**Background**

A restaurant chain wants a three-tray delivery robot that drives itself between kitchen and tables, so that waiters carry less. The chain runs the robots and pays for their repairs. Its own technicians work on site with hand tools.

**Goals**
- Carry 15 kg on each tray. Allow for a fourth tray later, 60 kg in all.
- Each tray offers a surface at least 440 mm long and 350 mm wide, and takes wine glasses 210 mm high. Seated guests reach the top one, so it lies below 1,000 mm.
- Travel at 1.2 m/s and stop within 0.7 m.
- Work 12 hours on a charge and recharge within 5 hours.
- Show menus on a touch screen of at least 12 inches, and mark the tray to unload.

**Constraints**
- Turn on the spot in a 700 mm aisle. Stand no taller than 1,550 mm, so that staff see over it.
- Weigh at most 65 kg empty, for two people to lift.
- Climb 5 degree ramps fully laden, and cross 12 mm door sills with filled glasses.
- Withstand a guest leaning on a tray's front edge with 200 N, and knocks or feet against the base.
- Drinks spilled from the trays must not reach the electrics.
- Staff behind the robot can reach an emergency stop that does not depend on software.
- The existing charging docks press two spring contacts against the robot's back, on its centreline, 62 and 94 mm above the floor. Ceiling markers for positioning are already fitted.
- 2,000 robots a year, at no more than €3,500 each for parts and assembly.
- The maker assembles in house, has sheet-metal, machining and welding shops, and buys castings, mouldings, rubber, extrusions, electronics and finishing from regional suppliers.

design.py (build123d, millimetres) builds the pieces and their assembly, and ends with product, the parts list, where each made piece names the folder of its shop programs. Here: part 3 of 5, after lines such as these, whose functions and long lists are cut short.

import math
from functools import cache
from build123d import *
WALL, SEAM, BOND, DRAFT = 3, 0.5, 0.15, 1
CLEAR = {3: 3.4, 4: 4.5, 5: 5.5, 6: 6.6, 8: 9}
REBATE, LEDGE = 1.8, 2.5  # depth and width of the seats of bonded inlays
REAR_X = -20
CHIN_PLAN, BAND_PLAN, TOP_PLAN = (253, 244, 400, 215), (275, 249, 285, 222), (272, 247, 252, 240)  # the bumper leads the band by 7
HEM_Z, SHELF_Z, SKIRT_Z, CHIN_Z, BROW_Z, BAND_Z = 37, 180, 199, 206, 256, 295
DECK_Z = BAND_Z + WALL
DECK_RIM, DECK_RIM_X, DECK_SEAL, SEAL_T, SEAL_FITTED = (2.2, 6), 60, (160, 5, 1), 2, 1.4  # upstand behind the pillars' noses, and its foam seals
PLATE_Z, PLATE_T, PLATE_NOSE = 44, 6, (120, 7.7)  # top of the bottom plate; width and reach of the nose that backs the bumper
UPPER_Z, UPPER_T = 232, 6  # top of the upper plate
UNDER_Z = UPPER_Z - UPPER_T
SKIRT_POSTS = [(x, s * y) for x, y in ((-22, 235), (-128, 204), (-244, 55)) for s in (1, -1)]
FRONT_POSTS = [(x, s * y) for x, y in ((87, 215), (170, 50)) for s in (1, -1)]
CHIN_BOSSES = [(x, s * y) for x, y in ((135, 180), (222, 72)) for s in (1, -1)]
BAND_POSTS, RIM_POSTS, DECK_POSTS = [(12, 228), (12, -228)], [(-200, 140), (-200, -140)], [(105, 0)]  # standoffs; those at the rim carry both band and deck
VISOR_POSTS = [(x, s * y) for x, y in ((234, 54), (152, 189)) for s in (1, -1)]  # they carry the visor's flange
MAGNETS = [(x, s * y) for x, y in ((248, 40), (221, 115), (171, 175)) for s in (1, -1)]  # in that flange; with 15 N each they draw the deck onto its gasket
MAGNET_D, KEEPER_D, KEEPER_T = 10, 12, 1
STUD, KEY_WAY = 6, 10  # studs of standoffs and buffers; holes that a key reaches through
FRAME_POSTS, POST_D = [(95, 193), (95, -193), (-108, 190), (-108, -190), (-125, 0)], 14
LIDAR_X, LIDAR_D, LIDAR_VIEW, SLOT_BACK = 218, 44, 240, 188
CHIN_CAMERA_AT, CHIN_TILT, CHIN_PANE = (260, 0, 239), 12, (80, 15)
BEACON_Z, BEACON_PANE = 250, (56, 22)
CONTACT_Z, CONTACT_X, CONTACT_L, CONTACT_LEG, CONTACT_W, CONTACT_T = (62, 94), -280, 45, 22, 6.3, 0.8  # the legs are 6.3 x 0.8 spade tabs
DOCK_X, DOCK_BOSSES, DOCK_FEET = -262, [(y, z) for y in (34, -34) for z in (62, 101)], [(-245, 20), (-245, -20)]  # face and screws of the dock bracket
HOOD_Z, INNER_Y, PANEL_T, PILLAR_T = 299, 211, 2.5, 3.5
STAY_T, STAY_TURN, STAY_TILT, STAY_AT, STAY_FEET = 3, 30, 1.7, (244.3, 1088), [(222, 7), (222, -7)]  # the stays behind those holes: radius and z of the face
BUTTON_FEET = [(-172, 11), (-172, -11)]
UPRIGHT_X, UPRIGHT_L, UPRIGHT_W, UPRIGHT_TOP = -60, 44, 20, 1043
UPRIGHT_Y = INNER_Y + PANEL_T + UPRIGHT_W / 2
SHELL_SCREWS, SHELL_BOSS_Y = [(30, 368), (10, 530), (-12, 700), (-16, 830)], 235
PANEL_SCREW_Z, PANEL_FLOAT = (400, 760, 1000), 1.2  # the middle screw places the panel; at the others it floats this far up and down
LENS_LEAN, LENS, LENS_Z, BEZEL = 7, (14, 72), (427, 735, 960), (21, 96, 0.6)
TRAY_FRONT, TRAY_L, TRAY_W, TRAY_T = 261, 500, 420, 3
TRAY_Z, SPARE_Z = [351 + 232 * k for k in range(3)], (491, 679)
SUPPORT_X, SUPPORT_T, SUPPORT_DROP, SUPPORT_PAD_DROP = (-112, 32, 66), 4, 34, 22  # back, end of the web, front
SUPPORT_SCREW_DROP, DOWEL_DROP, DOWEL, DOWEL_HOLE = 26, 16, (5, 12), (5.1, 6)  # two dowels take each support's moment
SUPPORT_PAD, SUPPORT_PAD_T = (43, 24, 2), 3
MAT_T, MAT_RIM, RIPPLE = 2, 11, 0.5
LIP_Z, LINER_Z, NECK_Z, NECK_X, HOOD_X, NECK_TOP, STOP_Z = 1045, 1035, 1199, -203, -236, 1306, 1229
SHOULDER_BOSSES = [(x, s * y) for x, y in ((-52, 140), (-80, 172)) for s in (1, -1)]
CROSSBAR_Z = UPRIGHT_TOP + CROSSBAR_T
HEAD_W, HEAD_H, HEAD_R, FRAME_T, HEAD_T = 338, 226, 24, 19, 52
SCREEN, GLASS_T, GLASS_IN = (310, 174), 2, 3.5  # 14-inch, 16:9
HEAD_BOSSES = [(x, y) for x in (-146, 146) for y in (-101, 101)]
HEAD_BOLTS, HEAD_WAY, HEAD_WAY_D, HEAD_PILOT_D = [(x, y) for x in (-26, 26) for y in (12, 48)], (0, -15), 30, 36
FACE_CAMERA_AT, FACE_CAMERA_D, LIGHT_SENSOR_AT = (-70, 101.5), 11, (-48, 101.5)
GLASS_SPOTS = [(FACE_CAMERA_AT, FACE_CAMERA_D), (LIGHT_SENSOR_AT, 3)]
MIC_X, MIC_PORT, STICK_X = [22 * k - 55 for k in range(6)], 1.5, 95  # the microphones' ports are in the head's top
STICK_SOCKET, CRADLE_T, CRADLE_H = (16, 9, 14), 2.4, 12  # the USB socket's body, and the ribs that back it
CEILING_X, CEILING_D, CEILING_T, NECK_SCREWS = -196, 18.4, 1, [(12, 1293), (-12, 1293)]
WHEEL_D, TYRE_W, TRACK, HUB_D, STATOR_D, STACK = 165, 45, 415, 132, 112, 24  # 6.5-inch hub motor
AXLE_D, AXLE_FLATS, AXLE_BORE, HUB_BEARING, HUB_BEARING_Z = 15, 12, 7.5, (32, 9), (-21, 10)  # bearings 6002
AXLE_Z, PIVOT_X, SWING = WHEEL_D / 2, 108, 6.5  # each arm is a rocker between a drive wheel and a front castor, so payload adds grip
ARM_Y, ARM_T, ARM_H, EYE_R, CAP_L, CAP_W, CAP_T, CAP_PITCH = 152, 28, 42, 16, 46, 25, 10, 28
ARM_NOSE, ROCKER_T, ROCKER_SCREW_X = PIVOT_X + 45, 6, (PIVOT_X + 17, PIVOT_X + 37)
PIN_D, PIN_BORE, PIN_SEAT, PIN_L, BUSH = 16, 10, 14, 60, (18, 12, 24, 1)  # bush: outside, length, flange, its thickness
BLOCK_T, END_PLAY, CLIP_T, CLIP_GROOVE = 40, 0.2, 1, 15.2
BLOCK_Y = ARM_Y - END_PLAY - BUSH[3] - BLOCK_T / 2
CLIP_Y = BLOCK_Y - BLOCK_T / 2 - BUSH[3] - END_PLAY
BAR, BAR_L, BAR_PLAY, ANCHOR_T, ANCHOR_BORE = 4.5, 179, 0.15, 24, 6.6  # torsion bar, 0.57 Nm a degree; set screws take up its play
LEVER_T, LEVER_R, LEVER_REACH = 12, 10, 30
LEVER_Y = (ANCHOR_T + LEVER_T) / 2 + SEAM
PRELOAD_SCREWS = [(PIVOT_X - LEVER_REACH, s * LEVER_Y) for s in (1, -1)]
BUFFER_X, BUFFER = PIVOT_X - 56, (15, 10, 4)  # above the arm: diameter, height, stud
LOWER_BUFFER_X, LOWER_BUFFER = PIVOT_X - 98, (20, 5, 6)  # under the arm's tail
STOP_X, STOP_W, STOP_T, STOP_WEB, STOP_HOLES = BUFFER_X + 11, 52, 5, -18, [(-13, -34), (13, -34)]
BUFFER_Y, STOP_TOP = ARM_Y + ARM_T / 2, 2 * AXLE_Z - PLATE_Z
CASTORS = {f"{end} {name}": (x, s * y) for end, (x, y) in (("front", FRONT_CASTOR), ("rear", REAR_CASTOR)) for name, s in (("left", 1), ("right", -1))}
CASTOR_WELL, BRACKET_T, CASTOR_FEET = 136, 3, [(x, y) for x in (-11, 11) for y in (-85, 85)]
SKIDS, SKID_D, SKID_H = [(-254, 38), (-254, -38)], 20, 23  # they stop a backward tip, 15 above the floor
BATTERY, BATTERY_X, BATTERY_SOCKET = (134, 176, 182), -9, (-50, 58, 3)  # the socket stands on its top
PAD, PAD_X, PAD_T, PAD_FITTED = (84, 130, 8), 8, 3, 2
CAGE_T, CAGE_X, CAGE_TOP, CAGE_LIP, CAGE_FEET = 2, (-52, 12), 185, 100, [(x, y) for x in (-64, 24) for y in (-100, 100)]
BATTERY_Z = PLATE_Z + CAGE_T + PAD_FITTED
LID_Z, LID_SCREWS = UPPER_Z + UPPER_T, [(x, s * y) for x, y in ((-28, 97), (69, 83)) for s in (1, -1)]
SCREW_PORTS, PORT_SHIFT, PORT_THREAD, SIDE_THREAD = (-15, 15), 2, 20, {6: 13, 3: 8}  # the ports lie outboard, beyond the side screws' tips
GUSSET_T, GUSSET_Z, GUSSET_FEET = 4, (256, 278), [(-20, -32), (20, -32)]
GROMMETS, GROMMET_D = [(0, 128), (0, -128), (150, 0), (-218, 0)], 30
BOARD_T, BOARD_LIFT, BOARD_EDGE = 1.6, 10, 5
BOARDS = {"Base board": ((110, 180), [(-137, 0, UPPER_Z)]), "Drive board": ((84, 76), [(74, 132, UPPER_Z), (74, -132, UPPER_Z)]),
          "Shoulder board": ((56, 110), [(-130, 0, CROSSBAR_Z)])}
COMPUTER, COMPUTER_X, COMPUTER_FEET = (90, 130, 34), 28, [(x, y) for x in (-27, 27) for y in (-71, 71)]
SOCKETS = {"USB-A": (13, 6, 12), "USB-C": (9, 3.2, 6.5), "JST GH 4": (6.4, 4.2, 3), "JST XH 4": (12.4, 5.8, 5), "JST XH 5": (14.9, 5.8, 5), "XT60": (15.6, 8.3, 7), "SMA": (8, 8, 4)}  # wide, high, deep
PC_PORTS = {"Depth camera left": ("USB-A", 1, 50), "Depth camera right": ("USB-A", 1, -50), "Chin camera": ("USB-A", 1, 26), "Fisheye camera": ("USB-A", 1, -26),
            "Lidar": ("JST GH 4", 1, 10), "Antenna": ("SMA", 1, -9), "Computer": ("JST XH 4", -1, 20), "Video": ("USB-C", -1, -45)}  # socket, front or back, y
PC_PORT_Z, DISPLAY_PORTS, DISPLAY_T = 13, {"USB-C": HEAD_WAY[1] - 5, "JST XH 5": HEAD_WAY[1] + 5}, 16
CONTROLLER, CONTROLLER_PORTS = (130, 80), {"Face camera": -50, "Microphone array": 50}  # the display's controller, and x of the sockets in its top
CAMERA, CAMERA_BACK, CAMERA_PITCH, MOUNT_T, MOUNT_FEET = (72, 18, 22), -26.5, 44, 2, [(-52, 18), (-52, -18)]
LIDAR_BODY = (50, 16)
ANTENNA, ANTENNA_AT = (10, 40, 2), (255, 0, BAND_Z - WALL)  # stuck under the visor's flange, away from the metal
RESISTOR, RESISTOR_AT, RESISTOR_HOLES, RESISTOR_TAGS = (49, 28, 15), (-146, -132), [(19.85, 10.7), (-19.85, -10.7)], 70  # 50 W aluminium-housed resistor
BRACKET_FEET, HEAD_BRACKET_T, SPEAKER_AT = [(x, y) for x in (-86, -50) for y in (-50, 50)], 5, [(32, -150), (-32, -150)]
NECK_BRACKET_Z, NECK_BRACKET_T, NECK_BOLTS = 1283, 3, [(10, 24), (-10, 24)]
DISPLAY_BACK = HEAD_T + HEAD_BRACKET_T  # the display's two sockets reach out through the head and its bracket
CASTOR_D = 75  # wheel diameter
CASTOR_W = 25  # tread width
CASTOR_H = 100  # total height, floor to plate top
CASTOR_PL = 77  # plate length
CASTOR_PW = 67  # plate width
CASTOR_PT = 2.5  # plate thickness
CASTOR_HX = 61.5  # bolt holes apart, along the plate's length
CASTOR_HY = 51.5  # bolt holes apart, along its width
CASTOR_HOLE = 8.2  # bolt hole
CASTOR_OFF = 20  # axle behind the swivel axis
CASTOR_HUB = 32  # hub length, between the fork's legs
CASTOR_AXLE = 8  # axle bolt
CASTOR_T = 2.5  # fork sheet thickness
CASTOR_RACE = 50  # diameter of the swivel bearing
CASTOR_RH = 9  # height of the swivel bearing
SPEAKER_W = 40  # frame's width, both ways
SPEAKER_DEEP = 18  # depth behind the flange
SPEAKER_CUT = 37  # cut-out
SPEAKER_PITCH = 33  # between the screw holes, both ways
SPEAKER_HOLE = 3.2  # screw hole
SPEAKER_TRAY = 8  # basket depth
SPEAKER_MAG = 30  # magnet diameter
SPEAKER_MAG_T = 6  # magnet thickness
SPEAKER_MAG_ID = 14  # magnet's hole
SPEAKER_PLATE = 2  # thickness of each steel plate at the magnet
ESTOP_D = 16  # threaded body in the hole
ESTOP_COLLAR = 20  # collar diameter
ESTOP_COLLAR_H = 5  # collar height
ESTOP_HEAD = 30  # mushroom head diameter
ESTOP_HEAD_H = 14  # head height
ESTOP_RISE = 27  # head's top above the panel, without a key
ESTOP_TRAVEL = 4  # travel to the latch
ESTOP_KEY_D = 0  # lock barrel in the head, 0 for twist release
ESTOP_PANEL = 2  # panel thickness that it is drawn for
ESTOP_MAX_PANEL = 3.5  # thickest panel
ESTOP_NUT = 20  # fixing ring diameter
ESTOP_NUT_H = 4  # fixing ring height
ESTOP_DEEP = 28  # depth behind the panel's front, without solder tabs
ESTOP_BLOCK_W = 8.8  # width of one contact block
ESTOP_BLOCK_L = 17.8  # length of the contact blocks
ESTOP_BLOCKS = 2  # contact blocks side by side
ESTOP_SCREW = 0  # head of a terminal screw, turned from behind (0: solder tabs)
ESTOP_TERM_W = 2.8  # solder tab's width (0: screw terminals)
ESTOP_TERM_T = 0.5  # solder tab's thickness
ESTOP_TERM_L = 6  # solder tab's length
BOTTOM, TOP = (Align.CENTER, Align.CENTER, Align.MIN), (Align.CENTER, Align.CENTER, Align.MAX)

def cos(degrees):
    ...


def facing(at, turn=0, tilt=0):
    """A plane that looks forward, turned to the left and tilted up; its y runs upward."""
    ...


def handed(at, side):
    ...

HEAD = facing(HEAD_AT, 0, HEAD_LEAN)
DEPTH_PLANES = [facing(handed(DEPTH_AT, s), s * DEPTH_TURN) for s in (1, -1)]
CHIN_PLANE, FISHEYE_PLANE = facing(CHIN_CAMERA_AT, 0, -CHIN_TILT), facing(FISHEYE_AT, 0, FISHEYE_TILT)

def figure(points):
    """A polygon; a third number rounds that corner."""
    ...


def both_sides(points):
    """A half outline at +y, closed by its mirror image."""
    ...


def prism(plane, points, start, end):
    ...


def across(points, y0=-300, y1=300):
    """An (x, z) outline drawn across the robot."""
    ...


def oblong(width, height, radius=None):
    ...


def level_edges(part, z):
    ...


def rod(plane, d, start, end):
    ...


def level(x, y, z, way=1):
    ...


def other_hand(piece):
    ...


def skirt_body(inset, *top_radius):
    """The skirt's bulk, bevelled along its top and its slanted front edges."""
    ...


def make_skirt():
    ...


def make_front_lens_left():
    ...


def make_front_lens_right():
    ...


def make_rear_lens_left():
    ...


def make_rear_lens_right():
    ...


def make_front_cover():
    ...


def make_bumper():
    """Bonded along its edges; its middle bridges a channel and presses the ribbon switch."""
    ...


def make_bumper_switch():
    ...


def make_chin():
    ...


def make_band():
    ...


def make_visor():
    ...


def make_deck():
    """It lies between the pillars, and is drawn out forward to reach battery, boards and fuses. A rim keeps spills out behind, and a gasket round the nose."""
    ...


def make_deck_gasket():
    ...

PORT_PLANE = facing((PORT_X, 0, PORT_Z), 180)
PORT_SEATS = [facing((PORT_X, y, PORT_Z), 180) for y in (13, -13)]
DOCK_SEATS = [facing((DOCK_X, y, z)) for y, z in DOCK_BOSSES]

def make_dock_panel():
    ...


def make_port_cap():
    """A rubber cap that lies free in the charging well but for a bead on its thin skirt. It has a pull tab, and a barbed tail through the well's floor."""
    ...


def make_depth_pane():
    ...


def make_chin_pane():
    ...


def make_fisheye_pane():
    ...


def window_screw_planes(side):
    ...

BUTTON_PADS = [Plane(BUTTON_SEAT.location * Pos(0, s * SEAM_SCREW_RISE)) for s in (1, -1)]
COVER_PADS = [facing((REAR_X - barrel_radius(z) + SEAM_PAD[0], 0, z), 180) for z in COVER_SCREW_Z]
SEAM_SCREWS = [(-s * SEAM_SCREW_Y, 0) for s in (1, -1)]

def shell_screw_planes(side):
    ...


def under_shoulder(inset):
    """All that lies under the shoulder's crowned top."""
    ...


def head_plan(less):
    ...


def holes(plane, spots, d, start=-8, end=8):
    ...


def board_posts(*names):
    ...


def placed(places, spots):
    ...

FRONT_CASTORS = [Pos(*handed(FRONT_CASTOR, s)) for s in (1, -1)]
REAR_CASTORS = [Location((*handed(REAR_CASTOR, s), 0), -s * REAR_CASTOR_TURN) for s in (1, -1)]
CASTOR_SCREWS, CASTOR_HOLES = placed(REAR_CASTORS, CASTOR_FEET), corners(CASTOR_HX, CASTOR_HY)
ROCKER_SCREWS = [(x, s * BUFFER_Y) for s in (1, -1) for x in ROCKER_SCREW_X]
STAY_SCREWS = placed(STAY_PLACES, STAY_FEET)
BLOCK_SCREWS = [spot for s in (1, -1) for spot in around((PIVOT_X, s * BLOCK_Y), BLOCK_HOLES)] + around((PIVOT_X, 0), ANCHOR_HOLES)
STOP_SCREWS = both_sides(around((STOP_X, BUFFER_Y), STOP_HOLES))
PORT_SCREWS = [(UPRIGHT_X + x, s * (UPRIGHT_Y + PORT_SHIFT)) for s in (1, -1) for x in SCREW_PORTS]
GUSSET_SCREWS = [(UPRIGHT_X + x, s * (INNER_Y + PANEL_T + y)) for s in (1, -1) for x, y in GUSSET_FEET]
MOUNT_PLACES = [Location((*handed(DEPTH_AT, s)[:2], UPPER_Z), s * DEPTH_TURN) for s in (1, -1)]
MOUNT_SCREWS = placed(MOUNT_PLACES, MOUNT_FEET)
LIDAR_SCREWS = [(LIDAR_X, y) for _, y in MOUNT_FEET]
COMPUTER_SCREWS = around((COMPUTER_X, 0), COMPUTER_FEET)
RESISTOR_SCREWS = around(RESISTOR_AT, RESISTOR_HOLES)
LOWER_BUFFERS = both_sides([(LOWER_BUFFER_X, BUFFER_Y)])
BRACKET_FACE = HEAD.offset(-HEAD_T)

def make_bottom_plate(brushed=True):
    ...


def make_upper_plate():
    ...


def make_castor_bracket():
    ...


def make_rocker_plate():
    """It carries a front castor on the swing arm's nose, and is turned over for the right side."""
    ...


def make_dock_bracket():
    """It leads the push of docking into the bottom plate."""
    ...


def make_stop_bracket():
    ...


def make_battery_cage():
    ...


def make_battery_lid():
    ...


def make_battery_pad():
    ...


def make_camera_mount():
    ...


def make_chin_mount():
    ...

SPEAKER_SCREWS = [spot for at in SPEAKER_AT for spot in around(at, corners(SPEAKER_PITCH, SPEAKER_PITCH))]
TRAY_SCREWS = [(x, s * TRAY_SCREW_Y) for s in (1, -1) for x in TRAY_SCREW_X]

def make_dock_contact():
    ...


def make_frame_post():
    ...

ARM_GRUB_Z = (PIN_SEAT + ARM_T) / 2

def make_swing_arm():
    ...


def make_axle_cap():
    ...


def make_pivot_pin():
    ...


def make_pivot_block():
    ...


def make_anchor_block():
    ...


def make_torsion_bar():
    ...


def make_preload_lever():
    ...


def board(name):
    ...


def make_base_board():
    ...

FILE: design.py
def make_drive_board():
    return board("Drive board")


def make_shoulder_board():
    return board("Shoulder board")


def make_ceiling_pane():
    with BuildPart() as part:
        Cylinder(CEILING_D / 2 - BOND, CEILING_T, align=BOTTOM)
    return part.part


# ---------------------------------------------------------------- bought units
def turned(points):
    """A round piece from its (radius, z) outline."""
    with BuildPart() as part:
        with BuildSketch(Plane.XZ):
            add(figure(points))
        revolve(axis=Axis.Z)
    return part.part


def ring(outer, inner, start, end):
    return turned([(inner / 2, start), (outer / 2, start), (outer / 2, end), (inner / 2, end)])


AXLE_END = ARM_Y - 2 - TRACK / 2


def make_hub_stator():
    """Hollow axle, encoder board and 27-slot stack; z points out of the robot."""
    shoulder = ARM_Y + ARM_T - TRACK / 2
    with BuildPart() as part:
        add(turned([(0, AXLE_END), (AXLE_D / 2, AXLE_END), (AXLE_D / 2, shoulder), (10, shoulder), (10, shoulder + 3.5), (AXLE_D / 2, shoulder + 3.5), (AXLE_D / 2, -12), (10, -12), (10, -9), (26, -9), (26, -7.5),
                    (10, -7.5), (10, -2), (32, -2), (32, -STACK / 2), (38, -STACK / 2), (38, STACK / 2), (32, STACK / 2), (32, 2), (10, 2), (10, 10), (AXLE_D / 2, 10), (AXLE_D / 2, 18.5), (0, 18.5)]))
        with BuildSketch():
            with PolarLocations(46, 27):
                Rectangle(18, 4)
            with PolarLocations(STATOR_D / 2 - 1.25, 27):
                Rectangle(2, 10.5)
        extrude(amount=STACK / 2, both=True)
        with Locations((AXLE_FLATS / 2 + 2, 0, shoulder), (-AXLE_FLATS / 2 - 2, 0, shoulder)):
            Box(4, AXLE_D, 40, align=TOP, mode=Mode.SUBTRACT)
        add(rod(Plane.XY, AXLE_BORE, AXLE_END + 1, -10), mode=Mode.SUBTRACT)  # the lead's way, potted at its mouth
    return part.part


def make_hub_winding():
    with BuildPart() as part:
        add(turned([(39, -STACK / 2 - 4, 3), (53, -STACK / 2 - 4, 3), (53, STACK / 2 + 4, 3), (39, STACK / 2 + 4, 3)]))
        with PolarLocations(46, 27):
            Box(18, 4, STACK, mode=Mode.SUBTRACT)
    return part.part


def make_hub_rotor():
    """Rim, side covers and 30 magnets."""
    half, seat, (inner, outer) = TYRE_W / 2, HUB_BEARING[0] / 2, HUB_BEARING_Z
    with BuildPart() as part:
        add(turned([(9, -half), (HUB_D / 2, -half, 1), (HUB_D / 2, half, 1), (0, half), (0, 19), (seat, 19), (seat, outer), (seat + 4, outer), (seat + 4, 18), (60, 18), (60, -18), (seat + 4, -18),
                    (seat + 4, inner + HUB_BEARING[1]), (seat, inner + HUB_BEARING[1]), (seat, inner), (9, inner)]))
        with PolarLocations(STATOR_D / 2 + 2.7, 30):
            Box(4, 10, STACK)
    return part.part


def make_hub_bearing():
    return turned([(AXLE_D / 2 + 0.02, 0.1, 0.3), (HUB_BEARING[0] / 2, 0.1, 0.3), (HUB_BEARING[0] / 2, HUB_BEARING[1] - 0.1, 0.3), (AXLE_D / 2 + 0.02, HUB_BEARING[1] - 0.1, 0.3)])


def make_tyre():
    with BuildPart() as part:
        add(turned([(HUB_D / 2, -TYRE_W / 2), (WHEEL_D / 2, -TYRE_W / 2, 9), (WHEEL_D / 2, TYRE_W / 2, 9), (HUB_D / 2, TYRE_W / 2)]))
        add([ring(WHEEL_D + 2, WHEEL_D - 4, z - 1, z + 1) for z in (-7, 7)], mode=Mode.SUBTRACT)
    return part.part


def make_bush():
    outer, length, flange, t = BUSH
    return turned([(PIN_D / 2, t), (flange / 2, t), (flange / 2, 0), (outer / 2, 0), (outer / 2, t - length + 0.8), (outer / 2 - 0.4, t - length), (PIN_D / 2, t - length)])


def make_circlip():
    with BuildPart() as part:
        with BuildSketch():
            Circle(CLIP_GROOVE / 2 + 2.2)
            with Locations((9.5, 3), (9.5, -3)):
                Circle(2)
                Circle(0.85, mode=Mode.SUBTRACT)
            Circle(CLIP_GROOVE / 2, mode=Mode.SUBTRACT)
            with Locations((9, 0)):
                Rectangle(8, 2.4, mode=Mode.SUBTRACT)
        extrude(amount=CLIP_T)
    return part.part


def make_buffer(d, height, stud_d):
    return turned([(0, -STUD), (stud_d / 2, -STUD), (stud_d / 2, 0), (d / 2, 0), (d / 2, height), (0, height)])


def make_skid():
    return turned([(0, -STUD), (3, -STUD), (3, 0), (SKID_D / 2, 0), (SKID_D / 2, SKID_H, 6), (0, SKID_H)])


def make_dowel():
    with BuildPart() as part:
        Cylinder(DOWEL[0] / 2, DOWEL[1], align=BOTTOM)
        chamfer(part.edges().filter_by(GeomType.CIRCLE), 0.5)
    return part.part


def make_disc(d, thickness):
    with BuildPart() as part:
        Cylinder(d / 2, thickness, align=BOTTOM)
        chamfer(part.edges().filter_by(GeomType.CIRCLE), 0.2)
    return part.part


def make_grommet():
    return turned([(12, 2.5, 1), (18.5, 2.5, 1), (18.5, 0), (GROMMET_D / 2, 0), (GROMMET_D / 2, -UPPER_T), (16.2, -UPPER_T), (14.5, -UPPER_T - 2.5), (12, -UPPER_T - 2.5, 1)])


def make_tie_mount():
    with BuildPart() as part:
        Box(12.5, 12.5, 1.2, align=BOTTOM)
        Box(8, 4, 3.8, align=BOTTOM)
        with Locations((0, 0, 1.2)):
            Box(4, 6, 1.5, align=BOTTOM, mode=Mode.SUBTRACT)
    return part.part


def mouth_of(kind, plane):
    """The hollow of a socket that opens in this plane."""
    width, height, deep = SOCKETS[kind]
    return prism(plane, both_sides([(width / 2, height / 2), (-width / 2, height / 2)]), -deep, 0)


def make_battery():
    x, y, high = BATTERY_SOCKET
    socket = Plane((x, y, BATTERY[2] + high), (0, 1, 0), (0, 0, 1))
    with BuildPart() as part:
        Box(*BATTERY, align=BOTTOM)
        fillet(part.edges(), 4)
        with Locations((-17, 0, BATTERY[2])):  # recessed grip, over the centre of mass
            Box(20, 80, 25, align=TOP, mode=Mode.SUBTRACT)
            with Locations((12, 0, -7)):
                Box(24, 80, 18, align=TOP, mode=Mode.SUBTRACT)
        with Locations(socket):
            Box(22, 12, 2 * high, align=TOP)
        add(mouth_of("XT60", socket), mode=Mode.SUBTRACT)
        add(holes(socket, [(3.6, 0), (-3.6, 0)], 4.3, -8, -0.5))  # its two contacts
    return part.part


def make_computer():
    length, width, height = COMPUTER
    with BuildPart() as part:
        extrude(oblong(length, width, 3), amount=height - 10)
        extrude(oblong(length - 6, width + 22, 3), amount=2)
        with Locations((0, 0, height - 10)):
            with GridLocations(0, 8, 1, 15):
                Box(length - 8, 2, 10, align=BOTTOM)
        with Locations(*COMPUTER_FEET):
            Hole(CLEAR[4] / 2)
        add([mouth_of(kind, facing((s * length / 2, y, PC_PORT_Z), 90 - 90 * s)) for kind, s, y in PC_PORTS.values()], mode=Mode.SUBTRACT)
    return part.part


def make_antenna():
    with BuildPart() as part:
        extrude(oblong(*ANTENNA[:2], 1), amount=-ANTENNA[2])
    return part.part


def make_brake_resistor():
    length, width, height = RESISTOR
    with BuildPart() as part:
        with BuildSketch(Plane.YZ):
            with Locations((0, height / 2)):
                RectangleRounded(width / 2, height, 2)
        extrude(amount=length / 2, both=True)
        with Locations(*RESISTOR_HOLES):
            Box(length - 2 * RESISTOR_HOLES[0][0], width - 2 * RESISTOR_HOLES[0][1] + 2, 2.5, align=BOTTOM)
            Hole(1.6)
        with Locations((0, 0, height / 2)):  # solder tags
            Box(RESISTOR_TAGS, 3, 1)
    return part.part


def make_lidar():
    side, height = LIDAR_BODY
    with BuildPart() as part:
        extrude(oblong(side, side, 8), amount=-height)
        add(turned([(0, -height), (LIDAR_D / 2, -height), (LIDAR_D / 2, SHELF_Z + 3 - UNDER_Z, 4), (0, SHELF_Z + 3 - UNDER_Z)]))
        add(holes(Plane.XY, [(0, y) for _, y in MOUNT_FEET], 3, -7, 0), mode=Mode.SUBTRACT)
    return part.part


def make_depth_camera():
    width, height, deep = CAMERA
    with BuildPart() as part:
        with BuildSketch(Plane.XY.offset(CAMERA_BACK)):
            RectangleRounded(width, height, 4)
        extrude(amount=deep)
        add(holes(Plane.XY.offset(CAMERA_BACK + deep), [(-20, 0), (0, 0), (20, 0)], 8, -1.5, 0), mode=Mode.SUBTRACT)
        add(holes(Plane.XY.offset(CAMERA_BACK), [(s * CAMERA_PITCH / 2, 2) for s in (1, -1)], 3, 0, 6), mode=Mode.SUBTRACT)
    return part.part


def make_board_camera():
    with BuildPart() as part:
        Box(28, 28, 9, align=TOP)
        add(turned([(0, 0), (8, 0), (8, 5), (5, 7, 6), (0, 7.5)]))
    return part.part


def make_beacon():
    with BuildPart() as part:
        extrude(oblong(BEACON_PANE[0] - 2 * BOND, BEACON_PANE[1] - 2 * BOND), amount=-9)
        fillet(level_edges(part, 0), 1)
        with Locations((0, 0, -5.3)):  # ears that lie behind the band
            Box(BEACON_PANE[0] + 10, 10, 2, align=TOP)
    return part.part


def panel_unit(d, flange, deep):
    """A switch or socket that a nut holds in a round hole."""
    return turned([(0, -deep), (d / 2, -deep), (d / 2, 0), (flange / 2, 0), (flange / 2 - 1, 2), (d / 2 - 2, 2), (d / 2 - 2, 1), (d / 2 - 3, 1), (d / 2 - 3, 2), (0, 2)])


def make_cover_glass():
    with BuildPart() as part:
        with BuildSketch():
            add(head_plan(GLASS_IN))
            Rectangle(*SCREEN, mode=Mode.SUBTRACT)
            for at, d in GLASS_SPOTS:  # clear spots in the black border
                with Locations(at):
                    Circle(d / 2, mode=Mode.SUBTRACT)
        extrude(amount=-GLASS_T)
    return part.part


def make_screen():
    with BuildPart() as part:
        Box(*SCREEN, GLASS_T, align=TOP)
        with Locations((0, 0, -GLASS_T)):
            Box(SCREEN[0] + 6, SCREEN[1] + 12, 5, align=TOP)
            Box(*CONTROLLER, DISPLAY_T - GLASS_T, align=TOP)  # video, touch and USB hub
            with Locations(HEAD_WAY):
                Box(20, 20, DISPLAY_BACK - GLASS_T, align=TOP)
        add([mouth_of(kind, level(0, y, -DISPLAY_BACK, -1)) for kind, y in DISPLAY_PORTS.items()], mode=Mode.SUBTRACT)
        add([mouth_of("JST GH 4", controller_port(name)) for name in CONTROLLER_PORTS], mode=Mode.SUBTRACT)
    return part.part


def controller_port(name):
    return Plane((CONTROLLER_PORTS[name], CONTROLLER[1] / 2, 4 - DISPLAY_T), (1, 0, 0), (0, 1, 0))


def make_microphone_array():
    """An adhesive gasket seals each capsule to its port; the USB socket at the board's end lies in the frame's cradle."""
    with BuildPart() as part:
        Box(MIC_X[-1] - MIC_X[0] + 10, 8, 1.5, align=TOP)
        add(prism(Plane.XY, both_sides([(STICK_X, 5), (MIC_X[0] - 5, 5)]), -3.1, -1.5))
        with Locations((STICK_X, 0)):
            Box(*STICK_SOCKET, align=TOP)
        add(holes(Plane.XY, [(x, 0) for x in MIC_X], 2.5, -1.5, 0) + [mouth_of("USB-A", level(STICK_X, 0, 0))], mode=Mode.SUBTRACT)
    return part.part


def make_face_camera():
    with BuildPart() as part:
        Box(16, 14, 5, align=TOP)
        add(turned([(0, 0), (FACE_CAMERA_D / 2 - BOND, 0), (FACE_CAMERA_D / 2 - BOND, 4), (3.5, 4), (2.5, 3), (0, 3.5)]))
    return part.part


def make_memory_stick():
    with BuildPart() as part:
        add(across([(-10, 3), (10, 3), (10, 15, 5), (-10, 15, 5)], -4, 4))
        add(prism(Plane.XY, both_sides([(6.5, 2.8), (-6.5, 2.8)]), -SOCKETS["USB-A"][2], 3))
    return part.part


def behind_skirt(lens):
    with BuildPart() as part:
        add(skirt_body(lens + BOND))
        add(skirt_body(lens + 2.5), mode=Mode.SUBTRACT)
    return part.part


@cache
def make_front_light_left():
    with BuildPart() as part:
        add(behind_skirt(WALL) & across([(50, 106), (75, 70), (80, 74), (55, 110)], 0, 300))
    return part.part


@cache
def make_rear_light_left():
    with BuildPart() as part:
        add(behind_skirt(REBATE - BOND) & prism(Plane.YZ, [(88, 170), (210, 170), (210, 178), (88, 178)], -300, -100))
    return part.part


@cache
def make_shoulder_light_left():
    with BuildPart() as part:
        add(prism(Plane.YZ, [(150, 1054.5), (180, 1056.5), (180, 1066), (150, 1060)], -40, 40) & under_shoulder(WALL - SEAM + BOND))
        add(under_shoulder(WALL + 2), mode=Mode.SUBTRACT)
    return part.part


def make_tray_light():
    with BuildPart() as part:
        Box(12, (LENS_Z[2] - LENS_Z[0]) / cos(LENS_LEAN) + LENS[1], 1.5, align=TOP)
    return part.part


def make_bucket():
    with BuildPart() as part:
        add(turned([(0, 0), (68, 0, 3), (94, 196), (100, 197), (100, 198), (93.2, 197), (67, 1, 2), (0, 1)]))
        for side in (1, -1):
            with Locations((0, side * 93, 142)):
                Sphere(9)
            with Locations(Location((0, side * 95, 118), (90, 0, 0))):
                Torus(25, 2.5)
    return part.part


def make_bottle():
    return turned([(0, 0), (42, 0, 10), (42, 140, 120), (16, 240, 120), (14, 292), (18, 296), (18, 320, 6), (0, 320)])


def make_glass():
    return turned([(0, 0), (39, 0), (39, 2), (3.5, 8, 6), (3.5, 98, 10), (48, 132, 30), (32, 215), (30.8, 215), (46.6, 132.6, 29), (0, 101)])


# ---------------------------------------------------------------- standard fasteners
HEADS = {"ISO4762": {3: (5.5, 3), 4: (7, 4), 5: (8.5, 5), 6: (10, 6)}, "ISO7380": {5: (9.5, 2.75), 6: (10.5, 3.3)}, "TAPPING": {2.2: (4, 1.8), 2.9: (5.5, 2.4), 4.2: (8, 3.5)}}
HEXAGON = {6: (10, 4), 8: (13, 5.3)}
KEY = {2.2: 1.5, 2.9: 2, 3: 2.5, 4: 3, 4.2: 3, 5: 4, 6: 5}


def hexagon(across_flats, start, end):
    with BuildPart() as part:
        with BuildSketch(Plane.XY.offset(start)):
            RegularPolygon(across_flats / 2, 6, major_radius=False)
        extrude(amount=end - start)
    return part.part


@cache
def make_screw(standard, d, length):
    tip = [(0, -length), (0.4, -length), (d / 2, 0.8 * d - length)] if standard == "TAPPING" else [(0, -length), (0.4 * d, -length), (d / 2, 0.1 * d - length)]
    with BuildPart() as part:
        if standard == "ISO4017":
            add([turned([*tip, (d / 2, 0), (0, 0)]), hexagon(HEXAGON[d][0], 0, HEXAGON[d][1])])
        elif standard in HEADS:
            head, high = HEADS[standard][d]
            add(turned([*tip, (d / 2, 0), (head / 2, 0), (head / 2, high, 0.4 if standard == "ISO4762" else 0.7 * high), (0, high)]))
            add(hexagon(KEY[d] - (standard == "ISO7380"), 0.45 * high, high), mode=Mode.SUBTRACT)
        else:
            add(turned([*tip, *([(d / 2, -0.62 * d), (1.12 * d, 0)] if standard == "ISO10642" else [(d / 2, 0)]), (0, 0)]))
            add(hexagon(d / 2 + 0.5 * (standard == "ISO10642"), -d / 2, 0), mode=Mode.SUBTRACT)
    return part.part


def make_nut(d, across_flats, height, collar=0):
    with BuildPart() as part:
        add(hexagon(across_flats, 0, height))
        if collar:
            add(rod(Plane.XY, 1.4 * d, height, height + collar))
        Hole(d / 2)
    return part.part


def make_standoff(d, length):
    with BuildPart() as part:
        add(hexagon(1.5 * d + 1, 0, length))
        Cylinder(d / 2, STUD, align=TOP)
        with Locations((0, 0, length)):
            Hole(d / 2, 2 * d + 1)
    return part.part


# ---------------------------------------------------------------- castor, loudspeaker and emergency stop
def make_castor_plate():
    with BuildPart() as plate:
        with Locations((0, 0, -CASTOR_PT / 2)):
            Box(CASTOR_PL, CASTOR_PW, CASTOR_PT)
        fillet(plate.edges().filter_by(Axis.Z), 2.5 * CASTOR_PT)
        with GridLocations(CASTOR_HX, CASTOR_HY, 2, 2):
            Hole(CASTOR_HOLE / 2)
        with Locations((0, 0, -CASTOR_PT)):  # upper ball race
            Cone(0.36 * CASTOR_RACE, 0.46 * CASTOR_RACE, 0.45 * CASTOR_RH, rotation=(180, 0, 0), align=(Align.CENTER, Align.CENTER, Align.MIN))
        floor = CASTOR_PT + CASTOR_RH + CASTOR_T
        with Locations((0, 0, -floor / 2 - 0.2)):  # king pin, riveted under the fork
            Cylinder(CASTOR_AXLE / 2 + 1, floor + 0.4 - CASTOR_PT)
        with Locations((0, 0, -floor - 0.2)):
            Cone(0.8 * CASTOR_AXLE + 1, 0.6 * CASTOR_AXLE, 0.3 * CASTOR_AXLE, rotation=(180, 0, 0), align=(Align.CENTER, Align.CENTER, Align.MIN))
        Cylinder(0.8 * CASTOR_AXLE, CASTOR_PT, mode=Mode.SUBTRACT)  # the pin's head lies sunk in the plate
    return plate.part


def make_castor_fork():
    top, axle = -CASTOR_PT - CASTOR_RH, CASTOR_D / 2 - CASTOR_H
    with BuildPart() as fork:
        with BuildSketch(Plane.YZ):  # bent sheet: a crown and two legs
            with Locations((0, top - CASTOR_H)):
                RectangleRounded(CASTOR_HUB + 2 * CASTOR_T, 2 * CASTOR_H, 2.5 * CASTOR_T)
                RectangleRounded(CASTOR_HUB, 2 * CASTOR_H - 2 * CASTOR_T, 1.5 * CASTOR_T, mode=Mode.SUBTRACT)
        extrude(amount=2 * CASTOR_D, both=True)
        with BuildSketch(Plane.XZ):  # outline from the side
            with Locations((-CASTOR_OFF, axle)):
                Circle(1.3 * CASTOR_AXLE)
            with Locations((0, top - CASTOR_RH / 2)):
                Rectangle(CASTOR_RACE, CASTOR_RH)
            make_hull()
        extrude(amount=CASTOR_D, both=True, mode=Mode.INTERSECT)
        with Locations((0, 0, top)):  # lower ball race
            Cone(CASTOR_RACE / 2, 0.46 * CASTOR_RACE, 0.5 * CASTOR_RH, align=(Align.CENTER, Align.CENTER, Align.MIN))
        with Locations((0, 0, top)):
            Cylinder(CASTOR_AXLE / 2 + 1.1, 3 * CASTOR_RH, mode=Mode.SUBTRACT)
        with Locations(Location((-CASTOR_OFF, 0, axle), (90, 0, 0))):
            Cylinder(CASTOR_AXLE / 2, CASTOR_HUB + 2 * CASTOR_T + 1.6 * CASTOR_AXLE)
        for side in (-1, 1):  # bolt head and nut
            with BuildSketch(Plane((-CASTOR_OFF, side * (CASTOR_HUB / 2 + CASTOR_T), axle), (1, 0, 0), (0, side, 0))):
                RegularPolygon(0.8 * CASTOR_AXLE, 6, major_radius=False)
            extrude(amount=0.65 * CASTOR_AXLE)
    return fork.part


def make_castor_wheel():
    with BuildPart() as wheel:
        with Locations(Location((-CASTOR_OFF, 0, CASTOR_D / 2 - CASTOR_H), (90, 0, 0))):
            Cylinder(CASTOR_D / 2, CASTOR_W)
        fillet(wheel.edges().filter_by(GeomType.CIRCLE), 0.16 * CASTOR_W)
        for side in (-1, 1):
            with Locations(Location((-CASTOR_OFF, side * CASTOR_W / 2, CASTOR_D / 2 - CASTOR_H), (90, 0, 0))):
                Cylinder(0.38 * CASTOR_D, 0.06 * CASTOR_W, mode=Mode.SUBTRACT)  # the rim lies in from the tread
                Cylinder(0.33 * CASTOR_D, 0.6 * CASTOR_W, mode=Mode.SUBTRACT)
        with Locations(Location((-CASTOR_OFF, 0, CASTOR_D / 2 - CASTOR_H), (90, 0, 0))):
            Cylinder(0.9 * CASTOR_AXLE + 2, CASTOR_HUB - 0.4)
            Cylinder(CASTOR_AXLE / 2 + 0.1, 2 * CASTOR_HUB, mode=Mode.SUBTRACT)
    return wheel.part


def make_speaker_frame():
    a, b = SPEAKER_CUT / 2 - 1.5, min(SPEAKER_MAG / 2 + 3, SPEAKER_CUT / 2 - 2)
    with BuildPart() as frame:
        with BuildSketch(Plane.XZ):  # 0.8 mm sheet, pressed to a bowl
            with BuildLine():
                Polyline((0, -SPEAKER_TRAY), (b, -SPEAKER_TRAY), (a + 0.9, 0), (a + 0.9, 0.8), (a, 0.8), (b - 0.9, -SPEAKER_TRAY + 0.8), (0, -SPEAKER_TRAY + 0.8), close=True)
            make_face()
        revolve(axis=Axis.Z)
        with PolarLocations((a + b) / 2, 4):
            with Locations((0, 0, -SPEAKER_TRAY * 0.48)):
                Box(12, SPEAKER_CUT * 0.42, SPEAKER_TRAY * 0.5, mode=Mode.SUBTRACT)  # windows behind the cone
        with BuildSketch():
            with BuildSketch(mode=Mode.PRIVATE) as rounds:
                Circle(SPEAKER_W / 2)
                with GridLocations(SPEAKER_PITCH, SPEAKER_PITCH, 2, 2):
                    Circle(SPEAKER_HOLE)
            make_hull(rounds.sketch.edges())
            Circle(a, mode=Mode.SUBTRACT)
            with GridLocations(SPEAKER_PITCH, SPEAKER_PITCH, 2, 2):
                Circle(SPEAKER_HOLE / 2, mode=Mode.SUBTRACT)
        extrude(amount=0.8)
        with Locations((0, 0, -SPEAKER_TRAY), (0, 0, -SPEAKER_TRAY - SPEAKER_PLATE - SPEAKER_MAG_T)):
            Cylinder(SPEAKER_MAG / 2 - 1, SPEAKER_PLATE, align=(Align.CENTER, Align.CENTER, Align.MAX))
        with Locations((0, 0, -SPEAKER_TRAY)):
            Cylinder(SPEAKER_MAG_ID / 2 - 2, SPEAKER_DEEP - SPEAKER_TRAY, align=(Align.CENTER, Align.CENTER, Align.MAX))  # the pole
    return frame.part


def make_speaker_magnet():
    with BuildPart() as magnet:
        with Locations((0, 0, -SPEAKER_TRAY - SPEAKER_PLATE)):
            Cylinder(SPEAKER_MAG / 2, SPEAKER_MAG_T, align=(Align.CENTER, Align.CENTER, Align.MAX))
            Cylinder(SPEAKER_MAG_ID / 2, SPEAKER_MAG_T, align=(Align.CENTER, Align.CENTER, Align.MAX), mode=Mode.SUBTRACT)
        chamfer(magnet.edges().filter_by(GeomType.CIRCLE), 0.5)
    return magnet.part


def make_speaker_cone():
    a, c, low, roll = SPEAKER_CUT / 2 - 1.5, SPEAKER_MAG_ID / 2 - 1.4, -SPEAKER_TRAY + 2.5, 0.08 * SPEAKER_W
    with BuildPart() as cone:
        with BuildSketch(Plane.XZ):  # edge, half-round roll, cone and dust cap: one curve drawn twice, 0.4 mm apart
            with BuildLine():
                for z in (0.8, 1.2):
                    Line((a + 1.5, z), (a - 0.5, z))
                    ThreePointArc((a - 0.5, z), (a - 0.5 - roll / 2, z + 0.35 * roll), (a - 0.5 - roll, z))
                    Line((a - 0.5 - roll, z), (c, low + z))
                    ThreePointArc((c, low + z), (c / 2, low + z + 0.26 * c), (0, low + z + 0.35 * c))
                Line((a + 1.5, 0.8), (a + 1.5, 1.2))
                Line((0, low + 0.35 * c + 0.8), (0, low + 0.35 * c + 1.2))
            make_face()
        revolve(axis=Axis.Z)
        with BuildSketch(Plane.XY.offset(0.8)):  # the card ring that holds the edge down
            Circle(SPEAKER_W / 2 - 0.5)
            Circle(a + 0.5, mode=Mode.SUBTRACT)
            with GridLocations(SPEAKER_PITCH, SPEAKER_PITCH, 2, 2):
                Circle(SPEAKER_HOLE, mode=Mode.SUBTRACT)
        extrude(amount=1.2)
    return cone.part


def make_speaker_terminals():
    inner = SPEAKER_MAG / 2 - 0.9
    long = min(SPEAKER_CUT / 2 - 0.8, SPEAKER_MAG / 2 + 8) - inner  # so that the tags pass the cut-out
    with BuildPart() as terminals:
        with Locations((0, -inner, -SPEAKER_TRAY)):
            Box(10, 2.8, 1, align=(Align.CENTER, Align.MAX, Align.MAX))  # fibre board under the bowl's floor
        with Locations((-3, -inner, -SPEAKER_TRAY - 1), (3, -inner, -SPEAKER_TRAY - 1)):
            Box(2.4, long, 0.5, align=(Align.CENTER, Align.MAX, Align.MAX))
    return terminals.part


def make_estop_body():
    with BuildPart() as body:
        Cylinder(ESTOP_COLLAR / 2, ESTOP_COLLAR_H, align=(Align.CENTER, Align.CENTER, Align.MIN))
        fillet(body.edges().group_by(Axis.Z)[-1], 1.2)
        Cylinder(ESTOP_D / 2, ESTOP_MAX_PANEL + ESTOP_NUT_H + 2, rotation=(180, 0, 0), align=(Align.CENTER, Align.CENTER, Align.MIN))
        with Locations((0, 0, ESTOP_COLLAR_H)):
            Cylinder(0.41 * ESTOP_D + 0.15, 2 * ESTOP_TRAVEL + 2, mode=Mode.SUBTRACT)  # the head's stem slides here
    return body.part


def make_estop_head():
    with BuildPart() as head:
        with Locations((0, 0, ESTOP_RISE - ESTOP_HEAD_H / 2)):
            Cylinder(ESTOP_HEAD / 2, ESTOP_HEAD_H)
        fillet(head.edges().group_by(Axis.Z)[-1], 0.5 * ESTOP_HEAD_H)
        fillet(head.edges().group_by(Axis.Z)[0], 1.5)
        with Locations((0, 0, ESTOP_COLLAR_H - 0.8)):
            Cylinder(0.41 * ESTOP_D, ESTOP_RISE - ESTOP_COLLAR_H - 2, align=(Align.CENTER, Align.CENTER, Align.MIN))
        if ESTOP_KEY_D:
            with Locations((0, 0, ESTOP_RISE - 1)):
                Cylinder(ESTOP_KEY_D / 2, 5, align=(Align.CENTER, Align.CENTER, Align.MIN))
            with Locations((0, 0, ESTOP_RISE + 4)):
                Box(2, 0.55 * ESTOP_KEY_D, 6, mode=Mode.SUBTRACT)  # keyway
        else:
            with BuildSketch(Plane.XY.offset(ESTOP_RISE)):  # arrows that show the way to turn
                for a in (0, 120, 240):
                    SlotArc(CenterArc((0, 0), 0.19 * ESTOP_HEAD, a, 60), 0.035 * ESTOP_HEAD)
                    with Locations(Location((0.19 * ESTOP_HEAD * math.cos(math.radians(a)), 0.19 * ESTOP_HEAD * math.sin(math.radians(a)), 0), (0, 0, a + 30))):
                        RegularPolygon(0.07 * ESTOP_HEAD, 3)
            extrude(amount=-0.7, mode=Mode.SUBTRACT)
    return head.part


def make_estop_nut():
    with BuildPart() as nut:
        with Locations((0, 0, -ESTOP_PANEL - ESTOP_NUT_H / 2)):
            Cylinder(ESTOP_NUT / 2, ESTOP_NUT_H)
            with PolarLocations(ESTOP_NUT / 2, 12):
                Cylinder(0.05 * ESTOP_NUT, ESTOP_NUT_H, mode=Mode.SUBTRACT)
            Cylinder(ESTOP_D / 2, ESTOP_NUT_H, mode=Mode.SUBTRACT)
    return nut.part


def make_estop_contacts():
    top = -ESTOP_MAX_PANEL - ESTOP_NUT_H - 2
    with BuildPart() as contacts:
        with Locations((0, 0, top - 3)):
            Box(ESTOP_COLLAR, ESTOP_COLLAR, 6)  # coupling on the body's end
        fillet(contacts.edges().filter_by(Axis.Z), 2)
        with Locations((0, 0, (top - 6 - ESTOP_DEEP) / 2)):
            with GridLocations(ESTOP_BLOCK_W, 0, ESTOP_BLOCKS, 1):
                Box(ESTOP_BLOCK_W - 0.3, ESTOP_BLOCK_L, ESTOP_DEEP + top - 6)
        if ESTOP_SCREW:
            with GridLocations(ESTOP_BLOCK_W, ESTOP_BLOCK_L, ESTOP_BLOCKS, 2):
                with Locations((0, 0, 8 - ESTOP_DEEP)):
                    Box(4.5, 12, 4.5, mode=Mode.SUBTRACT)  # the wire goes in at the block's end
            with GridLocations(ESTOP_BLOCK_W, ESTOP_BLOCK_L - 10, ESTOP_BLOCKS, 2):
                with Locations((0, 0, -ESTOP_DEEP)):
                    Cylinder(ESTOP_SCREW / 2 + 0.5, 6, mode=Mode.SUBTRACT)
                with Locations((0, 0, 2.2 - ESTOP_DEEP)):
                    Cylinder(ESTOP_SCREW / 2, 2.4)  # terminal screw, sunk
                with Locations((0, 0, 1 - ESTOP_DEEP)):
                    Box(ESTOP_SCREW, 1, 1.6, mode=Mode.SUBTRACT)
        else:
            with Locations((0, 0, -ESTOP_DEEP - ESTOP_TERM_L / 2)):
                with GridLocations(ESTOP_BLOCK_W, ESTOP_BLOCK_L - 1.6 * ESTOP_TERM_W, ESTOP_BLOCKS, 2):
                    Box(ESTOP_TERM_W, ESTOP_TERM_T, ESTOP_TERM_L)
    return contacts.part


# ---------------------------------------------------------------- where things go
FLIP = Rot(180, 0, 0)


def on(plane, spots, flipped=False):
    return [plane.location * Pos(*spot) * (FLIP if flipped else Pos()) for spot in spots]


def above(z, spots):
    return on(Plane.XY.offset(z), spots)


def below(z, spots):
    return on(Plane.XY.offset(z), spots, True)


def outward(x, y, z=AXLE_Z):
    """The same place on the left and on the right, with z pointing out of the robot."""
    return [Plane((x, s * y, z), (1, 0, 0), (0, s, 0)).location for s in (1, -1)]


def from_inside(y, spots):
    return [place * FLIP for x, z in spots for place in outward(x, y, z)]


def left_and_right(x, y, z=0):
    return [Pos(x, y, z), Location((x, -y, z), 180)]


def pair(z):
    return [(UPRIGHT_X + x, z) for x in SCREW_PORTS]


CASTOR_PLACES = above(CASTOR_H, CASTORS.values())
ROCKER_BOLTS, CASTOR_BOLTS = placed(FRONT_CASTORS, CASTOR_HOLES), placed(REAR_CASTORS, CASTOR_HOLES)
SUPPORT_Y = INNER_Y + PANEL_T - SUPPORT_PAD_T - SUPPORT_T
CAMERA_PLANES = [*DEPTH_PLANES, CHIN_PLANE]
STOP_PLANE = facing((NECK_X, 0, STOP_Z), 180)
BEACON_PLANE = facing((REAR_X - BAND_PLAN[1], 0, BEACON_Z), 180)
SPEAKER_PLACES = [place * Rot(0, 0, 180) for place in on(BRACKET_FACE, SPEAKER_AT)]
ACROSS = Rot(90, 0, 0)
LOAD_Z = TRAY_Z[2] + MAT_T + RIPPLE

# For each kind of fastener, its places by the job that they do. Machine screws without a lock nut have a locking patch.
FASTENERS = {
    "Cap screw M6x10": ("ISO4762", 6, 10, {"castor brackets": above(PLATE_Z + BRACKET_T, CASTOR_SCREWS), "gusset feet": above(UPPER_Z + GUSSET_T, GUSSET_SCREWS),
                                           "dock bracket": above(PLATE_Z + BRACKET_T, DOCK_FEET)}),
    "Cap screw M6x12": ("ISO4762", 6, 12, {"stops": above(PLATE_Z + STOP_T, STOP_SCREWS), "gussets": from_inside(INNER_Y + PANEL_T - GUSSET_T, [spot for z in GUSSET_Z for spot in pair(z)])}),
    "Cap screw M6x16": ("ISO4762", 6, 16, {"blocks": below(PLATE_Z - PLATE_T, BLOCK_SCREWS), "post feet": below(PLATE_Z - PLATE_T, FRAME_POSTS), "post heads": above(UPPER_Z, FRAME_POSTS),
                                           "uprights": below(UNDER_Z, PORT_SCREWS), "crossbar": above(CROSSBAR_Z, PORT_SCREWS), "rockers": above(CASTOR_H + ROCKER_T, ROCKER_SCREWS)}),
    "Cap screw M6x25": ("ISO4762", 6, 25, {"axles": on(facing((-AXLE_FLATS / 2 - CAP_T, 0, AXLE_Z), 180), [(y, z) for y in (-BUFFER_Y, BUFFER_Y) for z in (-CAP_PITCH / 2, CAP_PITCH / 2)])}),
    "Preload screw": ("ISO4017", 6, 60, {"preload": above(PLATE_Z + 60, PRELOAD_SCREWS)}),
    "Set screw M4x8": ("ISO4026", 4, 8, {"arm keys": [level(PIVOT_X, s * (ARM_Y + ARM_GRUB_Z), AXLE_Z + s * (BAR / 2 + 8), s).location for s in (1, -1)],
                                         "lever keys": above(AXLE_Z + BAR / 2 + 8, both_sides([(PIVOT_X, LEVER_Y)]))}),
    "Castor bolt": ("ISO4017", 8, 16, {"castors": below(CASTOR_H - CASTOR_PT, CASTOR_BOLTS)}),
    "Rocker bolt": ("ISO4017", 8, 20, {"front castors": below(CASTOR_H - CASTOR_PT, ROCKER_BOLTS)}),
    "Button screw M6x16": ("ISO7380", 6, 16, {"supports": from_inside(SUPPORT_Y, [spot for z in TRAY_Z for spot in pair(z - TRAY_T - SUPPORT_SCREW_DROP)])}),
    "Button screw M5x12": ("ISO7380", 5, 12, {"lid": above(LID_Z, LID_SCREWS), "head bracket": below(UPRIGHT_TOP, BRACKET_FEET), "head": on(BRACKET_FACE.offset(-HEAD_BRACKET_T), HEAD_BOLTS, True)}),
    "Cap screw M4x8": ("ISO4762", 4, 8, {"cage": above(PLATE_Z + CAGE_T, CAGE_FEET), "computer": above(LID_Z + 2, COMPUTER_SCREWS), "band": above(BAND_Z, BAND_POSTS),
                                         "skirt": below(SKIRT_Z - WALL, SKIRT_POSTS), "front cover": below(SHELF_Z - WALL, FRONT_POSTS), "stays": above(CROSSBAR_Z + STAY_T, STAY_SCREWS + BUTTON_FEET),
                                         "neck bracket": on(BRACKET_FACE.offset(-HEAD_BRACKET_T - NECK_BRACKET_T), NECK_BOLTS, True)}),
    "Cap screw M4x16": ("ISO4762", 4, 16, {"liner": below(UPRIGHT_TOP - PANEL_T, SHOULDER_BOSSES)}),
    "Cap screw M3x6": ("ISO4762", 3, 6, {"boards": above(UPPER_Z + BOARD_LIFT + BOARD_T, board_posts("Base board", "Drive board")), "shoulder board": above(CROSSBAR_Z + BOARD_LIFT + BOARD_T, board_posts("Shoulder board")),
                                         "cameras": [place for plane in CAMERA_PLANES for place in on(plane.offset(CAMERA_BACK - MOUNT_T), [(s * CAMERA_PITCH / 2, 2) for s in (1, -1)], True)],
                                         "mounts": above(UPPER_Z + MOUNT_T, MOUNT_SCREWS), "speakers": on(BRACKET_FACE.offset(0.8), SPEAKER_SCREWS)}),
    "Cap screw M3x8": ("ISO4762", 3, 8, {"resistor": above(UPPER_Z + 2.5, RESISTOR_SCREWS)}),
    "Cap screw M3x12": ("ISO4762", 3, 12, {"lidar": above(UPPER_Z + MOUNT_T, LIDAR_SCREWS)}),
    "Tray screw": ("ISO10642", 4, 8, {"trays": [place for z in TRAY_Z for place in above(z, TRAY_SCREWS)]}),
    "Deck screw": ("ISO10642", 4, 12, {"deck": above(DECK_Z, RIM_POSTS + DECK_POSTS)}),
    "Visor screw": ("ISO10642", 4, 10, {"visor": above(BAND_Z, VISOR_POSTS)}),
    "Cover screw": ("ISO10642", 3, 8, {"panels": from_inside(INNER_Y, [(UPRIGHT_X, z) for z in PANEL_SCREW_Z]), "neck": [facing((HOOD_X, y, z), 180).location for y, z in NECK_SCREWS],
                                       "shell tops": [plane.location for s in (1, -1) for plane in shell_screw_planes(s)]}),
    "Chin screw": ("TAPPING", 4.2, 16, {"chin": above(UPPER_Z, CHIN_BOSSES)}),
    "Tapping screw": ("TAPPING", 4.2, 13, {"pillars": from_inside(SHELL_BOSS_Y - PANEL_T, SHELL_SCREWS), "head frame": on(HEAD.offset(-FRAME_T - PANEL_T), HEAD_BOSSES, True),
                                           "dock panel": [plane.offset(BRACKET_T).location for plane in DOCK_SEATS]}),
    "Window screw": ("TAPPING", 2.9, 9.5, {"window": [plane.location for s in (1, -1) for plane in window_screw_planes(s)]}),
    "Seam screw": ("TAPPING", 2.2, 9.5, {"seam": [place for pad in BUTTON_PADS for place in on(pad.offset(-STAY_T), SEAM_SCREWS, True)],
                                         "joint cover": [place for pad in COVER_PADS for place in on(pad.offset(-PANEL_T), SEAM_SCREWS, True)]}),
}


def screws(name):
    standard, d, length, jobs = FASTENERS[name]
    return copies(make_screw(standard, d, length), [place for places in jobs.values() for place in places])


def copies(piece, places):
    return [(place.location if isinstance(place, Plane) else place) * piece for place in places]


def board_places(name):
    return [Pos(x, y, z + BOARD_LIFT) for x, y, z in BOARDS[name][1]]


def seat(at, along, normal=(0, 0, 1)):
    """The places of a tie mount on the left and on the right; x is the way its bundle runs."""
    return [Plane(handed(at, s), handed(along, s), handed(normal, s)) for s in (1, -1)]


CAGE_TIE_Z, RISER_TIE_Z = 165, [320 + 140 * k for k in range(6)]
TIES = {
    "cage": seat((-36, BATTERY[1] / 2 + 1 + CAGE_T, CAGE_TIE_Z), (0, 0, 1), (0, 1, 0)),
    "drive 1": seat((-68, 114, UPPER_Z), (1, 0, 0)),
    "drive 2": seat((-28, 114, UPPER_Z), (1, 0, 0)),
    "foot": seat((-42, 140, UPPER_Z), (1, 1, 0)),
    **{f"riser {k}": seat((UPRIGHT_X + UPRIGHT_L / 2, UPRIGHT_Y, z), (0, 0, 1), (1, 0, 0)) for k, z in enumerate(RISER_TIE_Z, 1)},
    "top": seat((-90, 112, CROSSBAR_Z), (-1, -2, 0)),
    "lead": seat((160, 28, UPPER_Z), (1, 0, 0)),  # of the chin camera, and of the antenna
}

if __name__ == "__main__":
    assembly = Compound(children=[
        make_bottom_plate(),  # Bottom plate-1
        *copies(make_skid(), below(PLATE_Z - PLATE_T, SKIDS)),  # Skid
        *copies(make_castor_bracket(), REAR_CASTORS),  # Castor bracket
        *copies(make_rocker_plate(), [level(0, 0, CASTOR_H + ROCKER_T / 2, s) for s in (1, -1)]),  # Rocker plate
        *copies(make_castor_plate(), [place * Pos(0, 0, CASTOR_H) for place in FRONT_CASTORS + REAR_CASTORS]),  # Castor plate
        *copies(make_castor_fork(), CASTOR_PLACES),  # Castor fork
        *copies(make_castor_wheel(), CASTOR_PLACES),  # Castor wheel
        *copies(make_nut(8, 13, 6.8, 2.4), above(CASTOR_H + ROCKER_T, ROCKER_BOLTS) + above(CASTOR_H + BRACKET_T, CASTOR_BOLTS)),  # Castor nut
        *copies(make_pivot_block(), [Pos(PIVOT_X, s * BLOCK_Y, AXLE_Z) * ACROSS for s in (1, -1)]),  # Pivot block
        Pos(PIVOT_X, 0, AXLE_Z) * ACROSS * make_anchor_block(),  # Anchor block-1
        *copies(make_bush(), outward(PIVOT_X, BLOCK_Y + BLOCK_T / 2) + from_inside(BLOCK_Y - BLOCK_T / 2, [(PIVOT_X, AXLE_Z)])),  # Pivot bush
        *copies(make_swing_arm(), outward(0, ARM_Y)),  # Swing arm
        *copies(make_pivot_pin(), from_inside(ARM_Y + PIN_SEAT, [(PIVOT_X, AXLE_Z)])),  # Pivot pin
        *copies(make_circlip(), from_inside(CLIP_Y - 0.05, [(PIVOT_X, AXLE_Z)])),  # Circlip
        *copies(make_torsion_bar(), outward(PIVOT_X, ARM_Y + ARM_T)),  # Torsion bar
        *copies(make_preload_lever(), [Location((PIVOT_X, s * LEVER_Y, AXLE_Z), 180) * ACROSS for s in (1, -1)]),  # Preload lever
        *copies(make_nut(6, 10, 5.2), above(AXLE_Z + LEVER_R, PRELOAD_SCREWS)),  # Lock nut
        *copies(make_stop_bracket(), left_and_right(STOP_X, BUFFER_Y)),  # Stop bracket
        *copies(make_buffer(*BUFFER), below(STOP_TOP, both_sides([(BUFFER_X, BUFFER_Y)]))),  # Buffer
        *copies(make_buffer(*LOWER_BUFFER), above(PLATE_Z, LOWER_BUFFERS)),  # Lower buffer
        *copies(make_axle_cap(), [facing((-AXLE_FLATS / 2, s * BUFFER_Y, AXLE_Z), 180) for s in (1, -1)]),  # Axle cap
        *copies(make_hub_stator(), outward(0, TRACK / 2)),  # Hub stator
        *copies(make_hub_winding(), outward(0, TRACK / 2)),  # Hub winding
        *copies(make_hub_rotor(), outward(0, TRACK / 2)),  # Hub rotor
        *copies(make_hub_bearing(), [place for z in HUB_BEARING_Z for place in outward(0, TRACK / 2 + z)]),  # Hub bearing
        *copies(make_tyre(), outward(0, TRACK / 2)),  # Tyre
        *copies(make_battery_pad(), [Pos(BATTERY_X, 0, PLATE_Z + CAGE_T), Pos(PAD_X, 0, UPPER_Z - PAD_T)]),  # Battery pad
        Pos(BATTERY_X, 0, BATTERY_Z) * make_battery(),  # Battery-1
        make_battery_cage(),  # Battery cage-1
        *copies(make_frame_post(), above(PLATE_Z, FRAME_POSTS)),  # Frame post
        make_skirt(),  # Skirt-1
        make_front_lens_left(),  # Front lens left-1
        make_front_lens_right(),  # Front lens right-1
        make_rear_lens_left(),  # Rear lens left-1
        make_rear_lens_right(),  # Rear lens right-1
        make_front_light_left(),  # Front light left-1
        other_hand(make_front_light_left()),  # Front light right-1
        make_rear_light_left(),  # Rear light left-1
        other_hand(make_rear_light_left()),  # Rear light right-1
        make_dock_panel(),  # Dock panel-1
        make_dock_bracket(),  # Dock bracket-1
        *copies(make_dock_contact(), [facing((CONTACT_X, 0, z), 180) for z in CONTACT_Z]),  # Dock contact
        PORT_SEATS[0].location * panel_unit(16, 19, 16),  # Charge socket-1
        PORT_SEATS[1].location * panel_unit(16, 18, 20),  # Main switch-1
        *copies(make_nut(16, 19, 3), [seat.offset(-2).location * FLIP for seat in PORT_SEATS]),  # Panel nut
        PORT_PLANE.location * make_port_cap(),  # Port cap-1
        make_front_cover(),  # Front cover-1
        make_bumper(),  # Bumper-1
        make_bumper_switch(),  # Bumper switch-1
        FISHEYE_PLANE.location * make_fisheye_pane(),  # Fisheye pane-1
        FISHEYE_PLANE.offset(-WALL).location * make_board_camera(),  # Fisheye camera-1
        make_chin(),  # Chin-1
        CHIN_PLANE.location * make_chin_pane(),  # Chin pane-1
        make_upper_plate(),  # Upper plate-1
        *copies(make_grommet(), above(UPPER_Z, GROMMETS)),  # Grommet
        Pos(LIDAR_X, 0, UNDER_Z) * make_lidar(),  # Lidar-1
        *copies(make_camera_mount(), MOUNT_PLACES),  # Camera mount
        Pos(CHIN_CAMERA_AT[0], 0, UPPER_Z) * make_chin_mount(),  # Chin mount-1
        *copies(make_depth_camera(), CAMERA_PLANES),  # Depth camera
        make_battery_lid(),  # Battery lid-1
        Pos(COMPUTER_X, 0, LID_Z) * make_computer(),  # Computer-1
        Pos(*RESISTOR_AT, UPPER_Z) * make_brake_resistor(),  # Brake resistor-1
        *copies(make_standoff(3, BOARD_LIFT), above(UPPER_Z, board_posts("Base board", "Drive board")) + above(CROSSBAR_Z, board_posts("Shoulder board"))),  # Board standoff
        *copies(make_base_board(), board_places("Base board")),  # Base board
        *copies(make_drive_board(), board_places("Drive board")),  # Drive board
        *copies(make_shoulder_board(), board_places("Shoulder board")),  # Shoulder board
        *copies(make_standoff(4, BAND_Z - WALL - UPPER_Z), above(UPPER_Z, BAND_POSTS + RIM_POSTS + DECK_POSTS + VISOR_POSTS)),  # Deck standoff
        *copies(make_standoff(4, UNDER_Z - SKIRT_Z), below(UNDER_Z, SKIRT_POSTS)),  # Skirt standoff
        *copies(make_standoff(4, UNDER_Z - SHELF_Z), below(UNDER_Z, FRONT_POSTS)),  # Front standoff
        make_band(),  # Band-1
        make_visor(),  # Visor-1
        Pos(ANTENNA_AT) * make_antenna(),  # Antenna-1
        *copies(make_depth_pane(), DEPTH_PLANES),  # Depth pane
        BEACON_PLANE.location * make_beacon(),  # Dock receiver-1
        make_deck(),  # Deck-1
        Pos(0, 0, BAND_Z + SEAL_FITTED - SEAL_T) * make_deck_gasket(),  # Deck gasket-1
        *copies(make_disc(MAGNET_D, WALL), above(BAND_Z - WALL, MAGNETS)),  # Deck magnet
        *copies(make_disc(KEEPER_D, KEEPER_T), above(BAND_Z, MAGNETS)),  # Magnet keeper
